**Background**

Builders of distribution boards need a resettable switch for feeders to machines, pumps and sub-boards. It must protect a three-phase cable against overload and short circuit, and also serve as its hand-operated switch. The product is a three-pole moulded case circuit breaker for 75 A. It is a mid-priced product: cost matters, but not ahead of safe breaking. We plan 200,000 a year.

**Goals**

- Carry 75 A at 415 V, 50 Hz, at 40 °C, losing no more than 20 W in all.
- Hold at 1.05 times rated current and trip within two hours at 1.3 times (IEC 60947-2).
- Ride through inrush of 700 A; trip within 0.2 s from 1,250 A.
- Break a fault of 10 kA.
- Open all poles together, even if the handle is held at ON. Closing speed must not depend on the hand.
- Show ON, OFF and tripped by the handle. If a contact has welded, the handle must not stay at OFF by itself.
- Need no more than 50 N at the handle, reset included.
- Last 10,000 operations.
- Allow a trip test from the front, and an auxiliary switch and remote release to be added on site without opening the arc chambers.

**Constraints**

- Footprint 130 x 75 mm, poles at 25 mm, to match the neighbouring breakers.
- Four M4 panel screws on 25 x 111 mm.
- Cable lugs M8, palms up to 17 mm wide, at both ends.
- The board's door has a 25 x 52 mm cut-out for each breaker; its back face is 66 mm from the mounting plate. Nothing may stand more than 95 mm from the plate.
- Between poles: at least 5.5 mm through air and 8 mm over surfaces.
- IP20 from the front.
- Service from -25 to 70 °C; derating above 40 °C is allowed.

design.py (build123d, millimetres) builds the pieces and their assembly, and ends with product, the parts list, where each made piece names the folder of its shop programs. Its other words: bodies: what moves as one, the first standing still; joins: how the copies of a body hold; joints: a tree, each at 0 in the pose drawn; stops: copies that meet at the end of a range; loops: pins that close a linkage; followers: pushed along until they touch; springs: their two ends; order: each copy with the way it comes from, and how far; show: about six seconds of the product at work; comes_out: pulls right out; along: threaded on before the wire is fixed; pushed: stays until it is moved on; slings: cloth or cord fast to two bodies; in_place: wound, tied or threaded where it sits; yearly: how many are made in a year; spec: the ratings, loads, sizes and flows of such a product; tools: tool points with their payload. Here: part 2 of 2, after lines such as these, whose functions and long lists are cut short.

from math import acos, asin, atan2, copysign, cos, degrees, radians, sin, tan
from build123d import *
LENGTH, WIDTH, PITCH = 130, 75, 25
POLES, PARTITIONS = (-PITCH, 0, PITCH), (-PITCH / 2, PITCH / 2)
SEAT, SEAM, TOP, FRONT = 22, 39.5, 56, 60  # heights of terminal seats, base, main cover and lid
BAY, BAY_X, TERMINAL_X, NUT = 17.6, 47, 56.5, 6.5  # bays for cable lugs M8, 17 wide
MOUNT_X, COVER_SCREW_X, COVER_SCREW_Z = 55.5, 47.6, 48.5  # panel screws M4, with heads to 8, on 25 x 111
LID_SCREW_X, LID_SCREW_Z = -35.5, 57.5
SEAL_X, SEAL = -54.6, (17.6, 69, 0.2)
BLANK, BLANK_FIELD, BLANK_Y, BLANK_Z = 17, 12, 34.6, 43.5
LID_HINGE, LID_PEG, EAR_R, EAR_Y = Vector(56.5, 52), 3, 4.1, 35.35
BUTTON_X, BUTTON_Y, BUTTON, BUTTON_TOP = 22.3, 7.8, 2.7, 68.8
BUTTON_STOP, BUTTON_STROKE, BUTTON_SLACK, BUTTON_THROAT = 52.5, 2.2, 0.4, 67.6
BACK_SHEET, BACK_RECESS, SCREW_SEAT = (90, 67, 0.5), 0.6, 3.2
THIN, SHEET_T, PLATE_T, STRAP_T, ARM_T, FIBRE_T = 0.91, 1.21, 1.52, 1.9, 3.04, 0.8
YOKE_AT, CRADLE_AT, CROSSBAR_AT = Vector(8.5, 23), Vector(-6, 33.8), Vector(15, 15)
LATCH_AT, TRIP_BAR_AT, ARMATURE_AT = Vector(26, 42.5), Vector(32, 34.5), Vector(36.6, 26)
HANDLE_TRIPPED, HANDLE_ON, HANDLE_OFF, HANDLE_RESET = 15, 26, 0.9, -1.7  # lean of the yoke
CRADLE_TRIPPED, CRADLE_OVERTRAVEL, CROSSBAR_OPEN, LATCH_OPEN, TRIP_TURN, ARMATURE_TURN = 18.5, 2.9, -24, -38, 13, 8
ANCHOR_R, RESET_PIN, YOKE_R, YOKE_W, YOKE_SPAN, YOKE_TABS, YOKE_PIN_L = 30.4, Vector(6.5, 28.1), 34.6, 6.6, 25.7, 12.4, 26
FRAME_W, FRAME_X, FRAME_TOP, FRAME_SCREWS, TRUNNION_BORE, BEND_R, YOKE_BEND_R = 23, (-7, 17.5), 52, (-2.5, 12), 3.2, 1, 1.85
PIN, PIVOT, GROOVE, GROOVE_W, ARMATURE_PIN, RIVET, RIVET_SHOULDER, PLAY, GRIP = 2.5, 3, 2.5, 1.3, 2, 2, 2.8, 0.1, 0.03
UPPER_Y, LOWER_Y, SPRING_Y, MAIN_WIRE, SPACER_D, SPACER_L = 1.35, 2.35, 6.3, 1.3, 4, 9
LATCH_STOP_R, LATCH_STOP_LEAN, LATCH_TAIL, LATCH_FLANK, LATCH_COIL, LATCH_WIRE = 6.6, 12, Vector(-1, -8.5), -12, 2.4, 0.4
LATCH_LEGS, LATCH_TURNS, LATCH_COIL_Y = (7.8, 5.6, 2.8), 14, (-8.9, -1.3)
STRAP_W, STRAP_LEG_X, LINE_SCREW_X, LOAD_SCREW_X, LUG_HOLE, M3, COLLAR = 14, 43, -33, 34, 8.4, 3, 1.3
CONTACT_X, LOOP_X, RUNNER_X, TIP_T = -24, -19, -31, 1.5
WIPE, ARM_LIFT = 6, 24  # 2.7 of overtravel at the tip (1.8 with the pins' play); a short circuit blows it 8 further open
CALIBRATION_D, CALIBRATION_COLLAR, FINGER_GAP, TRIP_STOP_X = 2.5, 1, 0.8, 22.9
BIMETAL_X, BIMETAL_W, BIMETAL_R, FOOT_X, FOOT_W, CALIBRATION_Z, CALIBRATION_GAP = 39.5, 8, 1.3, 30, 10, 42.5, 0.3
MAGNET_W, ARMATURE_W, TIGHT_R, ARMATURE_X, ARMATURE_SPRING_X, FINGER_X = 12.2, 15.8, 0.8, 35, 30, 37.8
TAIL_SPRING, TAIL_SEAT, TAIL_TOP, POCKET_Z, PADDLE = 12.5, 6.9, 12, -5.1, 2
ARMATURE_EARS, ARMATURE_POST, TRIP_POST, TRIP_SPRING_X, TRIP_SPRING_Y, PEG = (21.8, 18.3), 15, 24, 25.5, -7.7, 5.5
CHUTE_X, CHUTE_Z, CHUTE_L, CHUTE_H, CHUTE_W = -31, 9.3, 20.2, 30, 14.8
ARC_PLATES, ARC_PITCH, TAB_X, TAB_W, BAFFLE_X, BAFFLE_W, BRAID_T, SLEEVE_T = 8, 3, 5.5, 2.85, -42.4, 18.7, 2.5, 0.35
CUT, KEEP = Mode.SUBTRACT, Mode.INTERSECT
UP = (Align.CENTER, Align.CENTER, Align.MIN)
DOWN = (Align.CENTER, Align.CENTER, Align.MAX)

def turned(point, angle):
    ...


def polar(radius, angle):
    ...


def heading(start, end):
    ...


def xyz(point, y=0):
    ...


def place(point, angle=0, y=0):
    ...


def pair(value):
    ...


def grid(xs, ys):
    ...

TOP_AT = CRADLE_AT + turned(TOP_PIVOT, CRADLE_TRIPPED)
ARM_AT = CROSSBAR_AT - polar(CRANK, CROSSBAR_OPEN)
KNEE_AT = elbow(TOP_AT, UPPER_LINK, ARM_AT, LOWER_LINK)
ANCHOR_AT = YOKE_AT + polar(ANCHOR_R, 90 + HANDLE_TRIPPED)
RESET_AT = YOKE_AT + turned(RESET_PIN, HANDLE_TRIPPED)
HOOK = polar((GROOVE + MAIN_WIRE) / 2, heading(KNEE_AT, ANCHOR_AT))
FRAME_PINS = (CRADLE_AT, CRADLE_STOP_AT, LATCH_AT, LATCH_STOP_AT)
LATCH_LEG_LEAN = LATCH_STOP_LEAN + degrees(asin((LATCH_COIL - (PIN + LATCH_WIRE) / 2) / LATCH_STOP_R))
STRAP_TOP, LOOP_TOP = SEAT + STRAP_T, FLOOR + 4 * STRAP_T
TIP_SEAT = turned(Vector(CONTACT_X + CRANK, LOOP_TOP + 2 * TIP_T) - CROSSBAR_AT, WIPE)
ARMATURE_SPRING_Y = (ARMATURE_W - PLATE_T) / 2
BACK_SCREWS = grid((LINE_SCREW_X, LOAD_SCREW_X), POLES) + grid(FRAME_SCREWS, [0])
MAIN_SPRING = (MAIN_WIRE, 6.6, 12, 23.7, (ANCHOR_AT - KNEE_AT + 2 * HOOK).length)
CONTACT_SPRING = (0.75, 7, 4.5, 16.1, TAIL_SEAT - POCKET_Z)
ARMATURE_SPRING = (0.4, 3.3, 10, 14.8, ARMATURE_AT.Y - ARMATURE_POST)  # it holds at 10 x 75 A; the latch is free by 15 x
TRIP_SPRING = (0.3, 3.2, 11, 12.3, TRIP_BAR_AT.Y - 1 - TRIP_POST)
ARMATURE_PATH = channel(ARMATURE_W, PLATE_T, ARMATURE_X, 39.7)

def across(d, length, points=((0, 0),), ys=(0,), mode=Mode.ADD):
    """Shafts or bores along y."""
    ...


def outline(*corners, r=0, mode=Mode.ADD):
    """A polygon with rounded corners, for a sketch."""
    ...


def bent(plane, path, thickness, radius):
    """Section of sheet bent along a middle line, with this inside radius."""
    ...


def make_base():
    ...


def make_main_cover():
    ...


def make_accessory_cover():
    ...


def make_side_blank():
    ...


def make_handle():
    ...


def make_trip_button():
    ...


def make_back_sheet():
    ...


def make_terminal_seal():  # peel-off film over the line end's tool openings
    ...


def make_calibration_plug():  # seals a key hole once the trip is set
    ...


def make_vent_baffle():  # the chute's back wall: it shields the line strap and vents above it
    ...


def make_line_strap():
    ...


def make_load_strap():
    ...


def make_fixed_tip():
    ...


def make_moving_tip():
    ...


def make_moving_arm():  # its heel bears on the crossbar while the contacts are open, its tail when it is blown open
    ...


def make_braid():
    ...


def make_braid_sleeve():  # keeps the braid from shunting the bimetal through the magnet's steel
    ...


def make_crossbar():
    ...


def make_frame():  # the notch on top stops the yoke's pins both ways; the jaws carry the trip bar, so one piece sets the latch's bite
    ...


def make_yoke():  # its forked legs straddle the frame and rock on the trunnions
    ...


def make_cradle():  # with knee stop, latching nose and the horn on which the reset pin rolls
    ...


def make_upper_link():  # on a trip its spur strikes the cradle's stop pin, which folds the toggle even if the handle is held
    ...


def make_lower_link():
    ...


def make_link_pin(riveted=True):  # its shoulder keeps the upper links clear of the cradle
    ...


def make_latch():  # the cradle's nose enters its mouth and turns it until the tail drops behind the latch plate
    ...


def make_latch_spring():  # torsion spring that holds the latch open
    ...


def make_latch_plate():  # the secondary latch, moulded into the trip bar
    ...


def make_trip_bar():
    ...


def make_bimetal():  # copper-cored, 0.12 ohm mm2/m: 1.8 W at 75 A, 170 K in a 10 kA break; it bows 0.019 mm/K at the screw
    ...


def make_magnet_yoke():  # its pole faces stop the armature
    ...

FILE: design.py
def make_armature():  # one ear carries the spring's lever, the other the finger that strikes the trip bar
    (high, low), back, seat, tip = ARMATURE_EARS, ARMATURE_PATH[0][1], ARMATURE_AT.Y, TRIP_BAR_AT.X + PADDLE + FINGER_GAP
    ear = [(34, 23.4), (37.4, 23.4), (37.4, 20), (back, 20), (back, 28.7)]
    lever = [(ARMATURE_SPRING_X + x, seat + z) for x, z in ((6, 2.7), (4, 2.3), (-2, 2.3), (-2, 0), (-0.8, 0), (-0.8, -1.8), (0.8, -1.8), (0.8, 0))]
    head = [(x, CALIBRATION_Z + z) for x, z in ((FINGER_X + 1.6, 0.8), (tip, 0.8), (tip, -0.8), (FINGER_X, -3.5))]
    finger = [(FINGER_X + 3.3, 30), *head, (FINGER_X, 30), (34, 28.2)]  # cranked back, clear of the trip bar's collar
    with BuildPart() as armature:
        extrude(bent(Plane.YX.offset(-high), ARMATURE_PATH, PLATE_T, TIGHT_R), high - low, dir=(0, 0, -1))
        with BuildSketch(Plane.YZ.offset(ARMATURE_X)):
            side = [(MAGNET_W / 2, 9), (MAGNET_W / 2, low - 1.6), (4.9, low - 1.6), (4.9, 20)]
            outline(*side, *[(-y, z) for y, z in side[::-1]], r=0.5)
        extrude(amount=PLATE_T)
        for y, arm in ((ARMATURE_SPRING_Y, [*lever, (34, seat)]), (-ARMATURE_SPRING_Y, finger)):
            with BuildSketch(Plane.XZ.offset(-y)):
                outline(*ear, *arm, r=0.3)
            extrude(amount=PLATE_T / 2, both=True)
        across(ARMATURE_PIN + PLAY, 20, [ARMATURE_AT], mode=CUT)
    return armature.part


def make_arc_plate(staked=True):  # its three tabs are spread outside the walls; every second plate lies turned over
    half, tabs = CHUTE_W / 2, ((0, 1), (-TAB_X, -1), (TAB_X, -1))
    head, height = (3.6, 0.35) if staked else (TAB_W, 0.44)
    with BuildPart() as plate:
        with BuildSketch():
            outline((-8.5, -half), (10, -half), (10, -4.2), (3, -3.8), (-3, -0.7), (-3, 0.7), (3, 3.8), (10, 4.2), (10, half), (-8.5, half), r=0.5)
            with Locations([(x, side * half) for x, side in tabs]):
                Rectangle(TAB_W, 2 * FIBRE_T)
            with Locations([(x, side * (half + FIBRE_T + height / 2)) for x, side in tabs]):
                Rectangle(head, height)
        extrude(amount=THIN / 2, both=True)
    return plate.part


def arc_levels():
    return [(i - (ARC_PLATES - 1) / 2) * ARC_PITCH for i in range(ARC_PLATES)]


def make_chute_wall():
    with BuildPart() as wall:
        with BuildSketch():
            RectangleRounded(CHUTE_L, CHUTE_H, 1)
            with Locations(grid([0], arc_levels()[::2]) + grid(pair(TAB_X), arc_levels()[1::2])):
                Rectangle(TAB_W + 0.2, THIN + 0.2, mode=CUT)
        extrude(amount=FIBRE_T / 2, both=True)
    return wall.part


def grooved_pin(length):  # the grooves take the main springs' hooks
    with BuildPart() as pin:
        Cylinder(PIVOT / 2, length)
        chamfer(pin.edges().filter_by(GeomType.CIRCLE), 0.3)
        with BuildSketch(Plane.XZ):
            with Locations(grid([PIVOT / 2], pair(SPRING_Y))):
                Rectangle(PIVOT - GROOVE, GROOVE_W)
        revolve(axis=Axis.Z, mode=CUT)
    return pin.part


def make_knee_pin():
    return grooved_pin(19.6)


def make_anchor_pin():
    return grooved_pin(YOKE_PIN_L)


def tube(outer, bore, length):
    with BuildPart() as ring:
        Cylinder(outer / 2, length, align=UP)
        Hole(bore / 2)
    return ring.part


def make_spacer():
    return tube(SPACER_D, PIN + PLAY, SPACER_L)


def coil(wire, outer, coils, free, fitted):
    return tube(outer, outer - 2 * wire, fitted)


def make_contact_spring():
    return coil(*CONTACT_SPRING)


def make_armature_spring():
    return coil(*ARMATURE_SPRING)


def make_trip_spring():
    return coil(*TRIP_SPRING)


def make_main_spring():
    wire, outer, _, _, fitted = MAIN_SPRING
    eye = (outer - wire) / 2
    with BuildPart() as spring:
        with Locations((0, 0, 1.45 * eye)):
            add(tube(outer, outer - 2 * wire, fitted - 2.9 * eye))
        across(outer, wire, [(0, eye), (0, fitted - eye)])
        across(outer - 2 * wire, wire, [(0, eye), (0, fitted - eye)], mode=CUT)
        Box(2 * outer, 2 * outer, fitted, align=UP, mode=KEEP)
    return spring.part


def pan_screw(d, length, head, height):
    with BuildPart() as screw:
        Cylinder(head / 2, height, align=UP)
        fillet(screw.edges().sort_by(Axis.Z)[-1], 0.52 * height)
        Cylinder(d / 2, length, align=DOWN)
        chamfer(screw.edges().sort_by(Axis.Z)[0], 0.1 * d)
        with BuildSketch(Plane.XZ, Plane.YZ):  # cross recess
            outline((0, 0.3 * height), (0.28 * head, height), (-0.28 * head, height))
        extrude(amount=0.06 * head, both=True, mode=CUT)
    return screw.part


def make_back_screw():  # its low button head leaves 0.95 for insulating compound, which isn't drawn, like the glue
    head, height = 5.7, 1.65
    with BuildPart() as screw:
        Cylinder(head / 2, height, align=UP)
        fillet(screw.edges().sort_by(Axis.Z)[-1], 1.2)
        Cylinder(M3 / 2, 5, align=DOWN)
        chamfer(screw.edges().sort_by(Axis.Z)[0], 0.3)
        with BuildSketch(Plane.XY.offset(height)):
            RegularPolygon(1, 6, major_radius=False)
        extrude(amount=-1, mode=CUT)
    return screw.part


def dowel(d, length):
    with BuildPart() as pin:
        Cylinder(d / 2, length, align=UP)
        chamfer(pin.edges().filter_by(GeomType.CIRCLE), d / 10)
    return pin.part


def make_terminal_screw():
    with BuildPart() as screw:
        with BuildSketch(Plane.XZ):
            with BuildLine():
                Polyline((2.8, 4.4), (0, 4.4), (0, -16), (3.4, -16), (4, -15.4), (4, 0), (7, 0), (7, 0.7))
                RadiusArc((7, 0.7), (2.8, 4.4), -7.5)
            make_face()
        revolve(axis=Axis.Z)
        with BuildSketch(Plane.XY.offset(4.4)):
            RegularPolygon(2.5, 6, major_radius=False)
        extrude(amount=-2.6, mode=CUT)
    return screw.part


def make_terminal_nut():
    with BuildPart() as nut:
        with BuildSketch():
            Rectangle(13, 13)
            Circle(4, mode=CUT)
        extrude(amount=NUT)
    return nut.part


def make_calibration_screw():
    with BuildPart() as screw:
        Cylinder(CALIBRATION_D / 2, 8, align=DOWN)
        chamfer(screw.edges().sort_by(Axis.Z)[0], 0.3)
        with BuildSketch():
            RegularPolygon(0.65, 6, major_radius=False)
        extrude(amount=-2, mode=CUT)
    return screw.part


if __name__ == "__main__":
    ALONG_Y, ALONG_X, OVER = Rot(-90, 0, 0), Rot(0, 90, 0), Rot(180, 0, 0)
    poles = [Pos(0, y, 0) for y in POLES]
    arms = [place(ARM_AT, CROSSBAR_OPEN, y) for y in POLES]
    terminals = [Pos(x, y, STRAP_TOP) for x, y in grid(pair(TERMINAL_X), POLES)]
    chutes = [Pos(CHUTE_X, y, CHUTE_Z + CHUTE_H / 2) for y in POLES]

    def copies(piece, places):
        return [at * piece for at in places]

    assembly = Compound(children=[
        Location() * make_base(),  # Base-1
        Location() * make_main_cover(),  # Main cover-1
        Location() * make_accessory_cover(),  # Accessory cover-1
        *copies(make_side_blank(), [Rot(0, 0, a) * Pos(0, -BLANK_Y, BLANK_Z) for a in (0, 180)]),  # Side blank
        place(YOKE_AT, HANDLE_TRIPPED) * make_handle(),  # Handle-1
        Pos(BUTTON_X, BUTTON_Y, 0) * make_trip_button(),  # Trip button-1
        Pos(0, 0, BACK_RECESS) * make_back_sheet(),  # Back sheet-1
        Pos(SEAL_X, 0, TOP) * make_terminal_seal(),  # Terminal seal-1
        *copies(make_vent_baffle(), [Pos(BAFFLE_X, y, CHUTE_Z + CHUTE_H / 2) * ALONG_X for y in POLES]),  # Vent baffle
        *copies(make_calibration_plug(), [Pos(BAY_X + 0.1, y, CALIBRATION_Z) * ALONG_X for y in POLES]),  # Calibration plug
        *copies(make_line_strap(), poles),  # Line strap
        *copies(make_load_strap(), poles),  # Load strap
        *copies(make_fixed_tip(), [Pos(CONTACT_X, y, LOOP_TOP) for y in POLES]),  # Fixed tip
        *copies(make_moving_tip(), [at * place(TIP_SEAT, WIPE) * OVER for at in arms]),  # Moving tip
        *copies(make_moving_arm(), arms),  # Moving arm
        *copies(make_contact_spring(), [at * Pos(TAIL_SPRING, 0, POCKET_Z) for at in arms]),  # Contact spring
        *copies(dowel(PIVOT, 16), [place(ARM_AT, y=y - 8) * ALONG_Y for y in pair(PITCH - 0.5)]),  # Arm pin
        place(ARM_AT, y=-9) * ALONG_Y * dowel(PIVOT, 18),  # Drive pin-1
        *copies(make_braid(), poles),  # Braid
        *copies(make_braid_sleeve(), poles),  # Braid sleeve
        place(CROSSBAR_AT, CROSSBAR_OPEN) * make_crossbar(),  # Crossbar-1
        Location() * make_frame(),  # Frame-1
        *copies(dowel(PIN, 24), [place(at, y=-12) * ALONG_Y for at in FRAME_PINS]),  # Frame pin
        *copies(make_spacer(), [place(at) * Rot(a, 0, 0) * Pos(0, 0, FRAME_W / 2 - PLATE_T - SPACER_L) for at in (CRADLE_AT, LATCH_AT) for a in (90, -90)]),  # Spacer
        place(YOKE_AT, HANDLE_TRIPPED) * make_yoke(),  # Yoke-1
        place(ANCHOR_AT) * ALONG_Y * make_anchor_pin(),  # Anchor pin-1
        place(RESET_AT, y=-YOKE_PIN_L / 2) * ALONG_Y * dowel(PIVOT, YOKE_PIN_L),  # Reset pin-1
        place(CRADLE_AT, CRADLE_TRIPPED) * make_cradle(),  # Cradle-1
        *copies(make_upper_link(), [place(TOP_AT, heading(TOP_AT, KNEE_AT), y) for y in pair(UPPER_Y)]),  # Upper link
        *copies(make_lower_link(), [place(KNEE_AT, heading(KNEE_AT, ARM_AT), y) for y in pair(LOWER_Y)]),  # Lower link
        place(TOP_AT) * ALONG_Y * make_link_pin(),  # Link pin-1
        place(KNEE_AT) * ALONG_Y * make_knee_pin(),  # Knee pin-1
        *copies(make_main_spring(), [place(KNEE_AT - HOOK, heading(KNEE_AT, ANCHOR_AT) - 90, y) for y in pair(SPRING_Y)]),  # Main spring
        place(LATCH_AT, LATCH_OPEN) * make_latch(),  # Latch-1
        place(LATCH_AT) * make_latch_spring(),  # Latch spring-1
        place(TRIP_BAR_AT) * make_trip_bar(),  # Trip bar-1
        place(TRIP_BAR_AT) * make_latch_plate(),  # Latch plate-1
        Pos(TRIP_SPRING_X, TRIP_SPRING_Y, TRIP_POST) * make_trip_spring(),  # Trip spring-1
        *copies(make_bimetal(), poles),  # Bimetal
        *copies(make_calibration_screw(), [Pos(TRIP_BAR_AT.X + PADDLE + CALIBRATION_GAP + 8, y, CALIBRATION_Z) * ALONG_X for y in POLES]),  # Calibration screw
        *copies(make_magnet_yoke(), poles),  # Magnet yoke
        *copies(make_armature(), poles),  # Armature
        *copies(dowel(ARMATURE_PIN, 16), [place(ARMATURE_AT, y=y - 8) * ALONG_Y for y in POLES]),  # Armature pin
        *copies(make_armature_spring(), [Pos(ARMATURE_SPRING_X, y + ARMATURE_SPRING_Y, ARMATURE_POST) for y in POLES]),  # Armature spring
        *copies(make_arc_plate(), [at * Pos(0, 0, z) * Rot(180 * (i % 2), 0, 0) for at in chutes for i, z in enumerate(arc_levels())]),  # Arc plate
        *copies(make_chute_wall(), [at * Rot(a, 0, 0) * Pos(0, 0, -(CHUTE_W + FIBRE_T) / 2) for at in chutes for a in (-90, 90)]),  # Chute wall
        *copies(make_terminal_nut(), [at * Pos(0, 0, -STRAP_T - NUT) for at in terminals]),  # Terminal nut
        *copies(tube(16, 8.4, 1.6), terminals),  # Terminal washer
        *copies(tube(13, 8.4, 1.2), [at * Pos(0, 0, 1.6) for at in terminals]),  # Spring washer
        *copies(make_terminal_screw(), [at * Pos(0, 0, 2.8) for at in terminals]),  # Terminal screw
        *copies(make_back_screw(), [Pos(x, y, SCREW_SEAT) * OVER for x, y in BACK_SCREWS]),  # Back screw
        *copies(pan_screw(2.9, 19, 5.5, 2.4), [Pos(x, y, COVER_SCREW_Z) for x, y in grid(pair(COVER_SCREW_X), PARTITIONS)]),  # Cover screw
        *copies(pan_screw(2.9, 9.5, 5.5, 2.4), [Pos(LID_SCREW_X, y, LID_SCREW_Z) for y in PARTITIONS]),  # Lid screw
    ])


def names(piece, count, first=1):
    return [f"{piece}-{i}" for i in range(first, first + count)]


def hinge(name, on, at, limits=None, y=0, **words):
    joint = {"name": name, "type": "hinge", "on": on, "moves": name, "at": xyz(at, y), "axis": [0, -1, 0], **words}
    return {**joint, "range": limits} if limits else joint


def put(what, way=(0, 0, 1), travel=60, **words):
    return {"put": [what] if isinstance(what, str) else what, "from": list(way), "travel": travel, **words}


EACH = (1, 2, 3)
SIDE, OTHER_SIDE, LINE_END, LOAD_END, BACK = (0, -1, 0), (0, 1, 0), (-1, 0, 0), (1, 0, 0), (0, 0, -1)
OFF_CROSSBAR = xyz(polar(1, 90 + CROSSBAR_OPEN))
TO_ON, TO_OFF, TO_RESET = (lean - HANDLE_TRIPPED for lean in (HANDLE_ON, HANDLE_OFF, HANDLE_RESET))
CRADLE_RESET, LATCH_RESET = -CRADLE_TRIPPED - CRADLE_OVERTRAVEL, 10.5 - LATCH_OPEN  # with the overtravel that lets the latch plate drop in
GREY, ZINC = "#6b757d plastic", "zinc steel"
MADE = {
    ("BMC", "#4b4a4c plastic"): ["Base"],
    ("PA6-GF30 V0", GREY): ["Main cover", "Calibration plug"],
    ("PC V0", GREY): ["Accessory cover", "Side blank"],
    ("PA6-GF30 V0", "black plastic"): ["Handle"],
    ("PC V0", "#e0282e plastic"): ["Trip button"],
    ("PBT-GF30 V0", "#c9b48a plastic"): ["Trip bar"],
    ("bakelite", "black plastic"): ["Crossbar"],
    ("vulcanised fibre", "#8a3a30 plastic"): ["Vent baffle", "Chute wall"],
    ("polyester film", "#4b4a4c plastic"): ["Back sheet"],
    ("polyester film", "#f2705f plastic"): ["Terminal seal"],
    ("copper ETP", "silver"): ["Line strap", "Load strap", "Moving arm"],
    ("silver contact AgSnO2", "silver"): ["Fixed tip"],
    ("silver contact AgNi", "silver"): ["Moving tip"],
    ("steel DC01", ZINC): ["Frame", "Armature", "Spacer"],
    ("steel DC01", "nickel"): ["Magnet yoke", "Arc plate"],
    ("steel C45", ZINC): ["Upper link", "Lower link"],
    ("case-hardening steel 16MnCr5", ZINC): ["Yoke", "Cradle", "Latch", "Latch plate"],
    ("bolt steel 23MnB4", ZINC): ["Knee pin", "Anchor pin"],
    ("cold-heading steel C10C", ZINC): ["Link pin"],
    ("bimetal strip steel", "steel"): ["Bimetal"],
    ("spring steel", "steel"): ["Main spring", "Contact spring", "Armature spring", "Trip spring", "Latch spring"],
}
BOUGHT = {
    "Armature pin": "ISO2338 2x16", "Calibration screw": "ISO4026 M2.5x8", "Terminal washer": "ISO7089 M8",
    "Terminal screw": "ISO7380 M8x16", "Back screw": "ISO7380 M3x5",
    "Cover screw": "TAPPING 2.9x19", "Lid screw": "TAPPING 2.9x9.5",
}

product = {
    "name": "Three-pole moulded case circuit breaker, 75 A",
    "yearly": 200000,
    "pieces": {
        **{name: {"folder": name.lower().replace(" ", "_"), "material": material, "finish": finish}
           for (material, finish), pieces in MADE.items() for name in pieces},
        **{name: {"bought": standard} for name, standard in BOUGHT.items()},
        **{name: {"bought": f"hardened dowel pin ISO 8734 {size}", "material": "hardened steel", "finish": "steel", "grams": grams}
           for name, size, grams in (("Frame pin", "2.5 x 24", 0.9), ("Reset pin", "3 x 26", 1.4), ("Arm pin", "3 x 16", 0.9), ("Drive pin", "3 x 18", 1))},
        "Terminal nut": {"bought": "square nut DIN 557 M8", "material": "steel", "finish": ZINC, "grams": 6.3,
                         "threads": [{"male": False, "d": 8, "pitch": 1.25, "from": [0, 0, 0], "to": [0, 0, NUT]}]},
        "Spring washer": {"bought": "conical spring washer M8, 13 x 8.4 x 1.2", "material": "spring steel", "finish": ZINC, "grams": 0.7},
        "Braid": {"bought": "flat copper braid 16 mm2", "material": "woven copper webbing", "finish": "copper", "grams": 6},
        "Braid sleeve": {"bought": "silicone-coated glass sleeving, bore 7", "material": "glass fabric", "finish": "#e8e0c8 plastic", "grams": 0.3},
    },
    "bodies": {
        "case": ["Base-1"],
        "handle": ["Handle-1", "Yoke-1", "Anchor pin-1", "Reset pin-1"],
        "cradle": ["Cradle-1"],
        "upper link": [*names("Upper link", 2), "Link pin-1", "Knee pin-1"],
        "lower link": names("Lower link", 2),
        "crossbar": ["Crossbar-1", "Drive pin-1", *names("Arm pin", 2)],
        **{f"arm {i}": [f"Moving arm-{i}", f"Moving tip-{i}"] for i in EACH},
        "latch": ["Latch-1"],
        "trip bar": ["Trip bar-1", "Latch plate-1"],
        "button": ["Trip button-1"],
        "lid": ["Accessory cover-1"],
        **{f"lid screw {i}": [f"Lid screw-{i}"] for i in (1, 2)},
        **{f"armature {i}": [f"Armature-{i}"] for i in EACH},
    },
    "joins": [
        *[[f"{a}-{i}", f"{b}-{i}", "solder"] for i in EACH for a, b in (  # resistance brazed one by one, not soft soldered
            ("Fixed tip", "Line strap"), ("Moving tip", "Moving arm"), ("Bimetal", "Load strap"),
            ("Magnet yoke", "Load strap"), ("Braid", "Bimetal"), ("Braid", "Moving arm"))],
        *[[f"Armature pin-{i}", f"Magnet yoke-{i}", "press"] for i in EACH],
        *[[f"Calibration screw-{i}", f"Bimetal-{i}", "glue"] for i in EACH],  # precoated with thread lock, which cures once they are set
        *[[plug, "Main cover-1", "glue"] for plug in names("Calibration plug", 3)],
        *[[screw, part, "glue"] for screw, part in zip(  # thread lock
            names("Back screw", 8), [*names("Line strap", 3), *names("Load strap", 3), "Frame-1", "Frame-1"])],
        *[[f"Arc plate-{n + 1}", f"Chute wall-{2 * (n // ARC_PLATES) + side}", "stake"] for n in range(3 * ARC_PLATES) for side in (1, 2)],
        *[[pin, "Frame-1", "press"] for pin in names("Frame pin", 4)],
        *[["Link pin-1", copy, "stake"] for copy in names("Upper link", 2)],
        ["Accessory cover-1", "Main cover-1", "snap"],
        ["Terminal seal-1", "Main cover-1", "glue"],  # self-adhesive, peeled off before wiring
        ["Trip bar-1", "Latch plate-1", "overmould"],
        ["Back sheet-1", "Base-1", "glue"],
    ],
    "joints": [
        hinge("handle", "case", YOKE_AT, [TO_RESET, TO_ON], after={"cradle": CRADLE_RESET, "crossbar": 0, "latch": LATCH_RESET}),
        hinge("cradle", "case", CRADLE_AT, [CRADLE_RESET, 0], after={"crossbar": 0, "button": BUTTON_STROKE}),
        hinge("crossbar", "case", CROSSBAR_AT, [0, -CROSSBAR_OPEN], after={"cradle": -CRADLE_TRIPPED, "latch": -LATCH_OPEN}),
        hinge("upper link", "cradle", TOP_AT),
        hinge("lower link", "upper link", KNEE_AT),
        *[hinge(f"arm {i}", "crossbar", ARM_AT, [-ARM_LIFT, 0], y) for i, y in zip(EACH, POLES)],
        hinge("latch", "case", LATCH_AT, [0, 18 - LATCH_OPEN]),  # until its tail meets the far edge of the latch plate's window
        hinge("trip bar", "case", TRIP_BAR_AT, [0, TRIP_TURN]),
        {"name": "button", "type": "slide", "on": "case", "moves": "button", "at": [BUTTON_X, BUTTON_Y, TOP], "axis": [0, 0, -1], "range": [-BUTTON_SLACK, BUTTON_STROKE]},
        *[hinge(f"armature {i}", "case", ARMATURE_AT, [0, ARMATURE_TURN], y) for i, y in zip(EACH, POLES)],
        *[{"name": f"lid screw {i}", "type": "screw", "on": "case", "moves": f"lid screw {i}", "at": [LID_SCREW_X, y, TOP],
           "axis": [0, 0, 1], "pitch": 1.305, "range": [0, 2200], "comes_out": True} for i, y in zip(EACH, PARTITIONS)],
        hinge("lid", "case", LID_HINGE, [-198, 0], after={"lid screw 1": 2200, "lid screw 2": 2200}),
    ],
    "loops": [{"between": ["lower link", "crossbar"], "at": xyz(ARM_AT), "axis": [0, -1, 0]}],
    "stops": [
        *[{"joint": "handle", "at": at, "between": [pin, "Frame-1"]} for at, pin in ((TO_RESET, "Reset pin-1"), (TO_ON, "Anchor pin-1"))],
        {"joint": "cradle", "at": 0, "between": ["Cradle-1", "Frame pin-2"]},
        {"joint": "crossbar", "at": 0, "between": ["Crossbar-1", "Base-1"]},
        {"joint": "latch", "at": 0, "between": ["Latch-1", "Frame pin-4"]},
        *[{"joint": "trip bar", "at": at, "between": ["Trip bar-1", stop]} for at, stop in ((0, "Frame-1"), (TRIP_TURN, "Base-1"))],
        {"joint": "button", "at": -BUTTON_SLACK, "between": ["Trip button-1", "Main cover-1"]},
        {"joint": "button", "at": BUTTON_STROKE, "between": ["Trip button-1", "Trip bar-1"]},  # the bar is then on its own stop
        *[{"joint": f"arm {i}", "at": at, "between": [f"Moving arm-{i}", "Crossbar-1"]} for i in EACH for at in (0, -ARM_LIFT)],
        *[{"joint": f"armature {i}", "at": 0, "between": [f"Armature-{i}", "Base-1"]} for i in EACH],
        *[{"joint": f"armature {i}", "at": ARMATURE_TURN, "between": [f"Armature-{i}", f"Magnet yoke-{i}"]} for i in EACH],
    ],
    "followers": [
        {"joint": "latch", "between": ["Latch-1", "Cradle-1"], "pushed": True},  # its spring also turns it open
        {"joint": "trip bar", "between": ["Trip bar-1", "Trip button-1", *names("Armature", 3)], "toward": -1},
        *[{"joint": f"arm {i}", "between": [f"Moving tip-{i}", f"Fixed tip-{i}"], "toward": 1} for i in EACH],
    ],
    "springs": [
        *[{"copy": f"Main spring-{i}", "from": ["upper link", xyz(KNEE_AT - HOOK, y)], "to": ["handle", xyz(ANCHOR_AT + HOOK, y)]}
          for i, y in zip(EACH, pair(SPRING_Y))],
        *[{"copy": f"Contact spring-{i}", "from": ["crossbar", xyz(ARM_AT + turned((TAIL_SPRING, POCKET_Z), CROSSBAR_OPEN), y)],
           "to": [f"arm {i}", xyz(ARM_AT + turned((TAIL_SPRING, TAIL_SEAT), CROSSBAR_OPEN), y)]} for i, y in zip(EACH, POLES)],
        *[{"copy": f"Armature spring-{i}", "from": ["case", [ARMATURE_SPRING_X, y + ARMATURE_SPRING_Y, ARMATURE_POST]],
           "to": [f"armature {i}", [ARMATURE_SPRING_X, y + ARMATURE_SPRING_Y, ARMATURE_AT.Y]]} for i, y in zip(EACH, POLES)],
        {"copy": "Trip spring-1", "from": ["case", [TRIP_SPRING_X, TRIP_SPRING_Y, TRIP_POST]], "to": ["trip bar", [TRIP_SPRING_X, TRIP_SPRING_Y, TRIP_BAR_AT.Y - 1]]},
        {"copy": "Latch spring-1", "from": ["case", xyz(LATCH_AT + turned((LATCH_COIL, LATCH_LEGS[0]), LATCH_LEG_LEAN), LATCH_COIL_Y[0])],
         "to": ["latch", xyz(LATCH_AT + turned((LATCH_COIL, -LATCH_LEGS[1]), LATCH_FLANK + LATCH_OPEN))]},
    ],
    "slings": [[f"Braid-{i}", "case", f"arm {i}"] for i in EACH],
    "order": [
        *[{"group": f"line {i}", "steps": [{"put": [f"Line strap-{i}"]}, put(f"Fixed tip-{i}")]} for i in EACH],
        *[{"group": f"trip unit {i}", "steps": [
            {"put": [f"Load strap-{i}"]}, put(f"Magnet yoke-{i}"), put(f"Bimetal-{i}"), put(f"Armature-{i}", LINE_END),
            put(f"Armature pin-{i}", SIDE)]} for i in EACH],
        *[{"group": f"arm {i}", "steps": [
            {"put": [f"Braid-{i}"]}, {"put": [f"Braid sleeve-{i}"], "along": f"Braid-{i}"}, put(f"Moving arm-{i}", LINE_END),
            put(f"Moving tip-{i}", BACK)]} for i in EACH],
        {"group": "cradle", "steps": [
            {"put": ["Link pin-1"]}, put("Upper link-1", SIDE, 20), put("Cradle-1", OTHER_SIDE, 20), put("Upper link-2", OTHER_SIDE, 20)]},
        {"group": "trip bar", "steps": [{"put": ["Latch plate-1"]}, put("Trip bar-1")]},
        {"group": "works", "steps": [
            {"put": ["Crossbar-1"]}, put(names("Contact spring", 3), OFF_CROSSBAR), *[put(f"@arm {i}", OFF_CROSSBAR) for i in EACH],
            put(names("Lower link", 2), OFF_CROSSBAR), put("Drive pin-1", SIDE), put("Arm pin-1", SIDE), put("Arm pin-2", OTHER_SIDE),
            put("@cradle"), put("Knee pin-1", SIDE), put("@trip bar"), put("Frame-1", LINE_END, 80),  # both bars lie in a nest; the frame's jaws slide on to them
            put(names("Spacer", 2), (-1, 0, 1)), put(names("Frame pin", 2), SIDE),
            {"group": "latch", "steps": [{"put": ["Spacer-3"]}, put("Latch spring-1", SIDE, 20)]},
            put("@latch"), put("Latch-1"), put("Spacer-4"), put(names("Frame pin", 2, 3), SIDE),
            put("Yoke-1", xyz(polar(1, 90 + HANDLE_TRIPPED))), put(["Anchor pin-1", "Reset pin-1"], SIDE),
            {"put": names("Main spring", 2), "in_place": "opened"},  # stretched and hooked over the pins
            put("Handle-1", OTHER_SIDE, 30)]},
        *[{"group": f"chute {i}", "steps": [
            {"put": [f"Chute wall-{2 * i - 1}"]}, put(names("Arc plate", ARC_PLATES, ARC_PLATES * (i - 1) + 1), OTHER_SIDE, 30),
            put(f"Chute wall-{2 * i}", OTHER_SIDE, 30)]} for i in EACH],
        {"group": "cover", "steps": [{"put": ["Main cover-1"]}, put("Trip button-1", BACK)]},
        {"put": ["Base-1"]},
        put(names("Terminal nut", 6)),
        *[put(f"@line {i}") for i in EACH],
        put(names("Back screw", 3), BACK, 20),
        *[step for i in EACH for step in (put(f"Armature spring-{i}"), put(f"@trip unit {i}"), put(f"Back screw-{3 + i}", BACK, 20))],
        put("Trip spring-1"),
        put("@works"),  # the braids' free ends are then brazed to the bimetals with tongs from above
        put(names("Back screw", 2, 7), BACK, 20),
        put(names("Calibration screw", 3), LOAD_END, 20),
        put("Back sheet-1", BACK, 20),
        *[put(f"@chute {i}") for i in EACH],
        put(names("Vent baffle", 3)),
        put("@cover"),
        put(names("Cover screw", 4)),
        put(names("Calibration plug", 3), LOAD_END, 25),
        put(names("Side blank", 2)),
        put("Accessory cover-1"),
        put(names("Lid screw", 2)),
        *[{"put": names(piece, 3, first), "path": [[0, 0, lift], [30 * s, 0, 0]]}
          for s, first in ((-1, 1), (1, 4)) for piece, lift in (("Terminal washer", 1), ("Spring washer", 1), ("Terminal screw", 16.5))],
        put("Terminal seal-1"),
    ],
    "show": [{"move": move, "seconds": seconds} for cause, stroke in (("button", BUTTON_STROKE), ("armature 2", ARMATURE_TURN)) for move, seconds in (
        ({"handle": -10, "cradle": -13.9, "crossbar": 0, "latch": 1, "button": 1.4}, 0.4),
        ({"handle": TO_RESET, "cradle": CRADLE_RESET, "crossbar": 0, "latch": LATCH_RESET}, 0.4),  # reset
        ({"button": 0}, 0.1),
        ({"handle": TO_OFF, "cradle": -CRADLE_TRIPPED, "crossbar": 0, "latch": -LATCH_OPEN}, 0.3),
        ({"handle": 7}, 0.7),
        ({"handle": TO_ON, "crossbar": -CROSSBAR_OPEN, "cradle": -CRADLE_TRIPPED}, 0.2),  # the contacts snap shut
        ({cause: stroke}, 0.7),
        ({"latch": 0, "cradle": 0, "crossbar": 0, "handle": 0}, 0.4),
        ({cause: 0}, 0.4))],
    "spec": {
        "size": [LENGTH, WIDTH, 82], "grams": 780, "volts": 415, "amps": 75, "hz": 50, "ka": 10, "bil_kv": 6, "watts_lost": 17, "ip": 20,
        "celsius": [-25, 70],
        "mates": [[f"{strap}-{i}", "lug M8", [x, y, STRAP_TOP], [0, 0, 1]]
                  for strap, x in zip(("Line strap", "Load strap"), pair(TERMINAL_X)) for i, y in zip(EACH, POLES)]
        + [["Base-1", "panel fixing, four holes on 25 x 111"]],
        "swap": {"pull": [0, 0, 1], "grip": "Main cover-1", "release": "four panel screws M4", "live": False, "tools": True},
    },
}
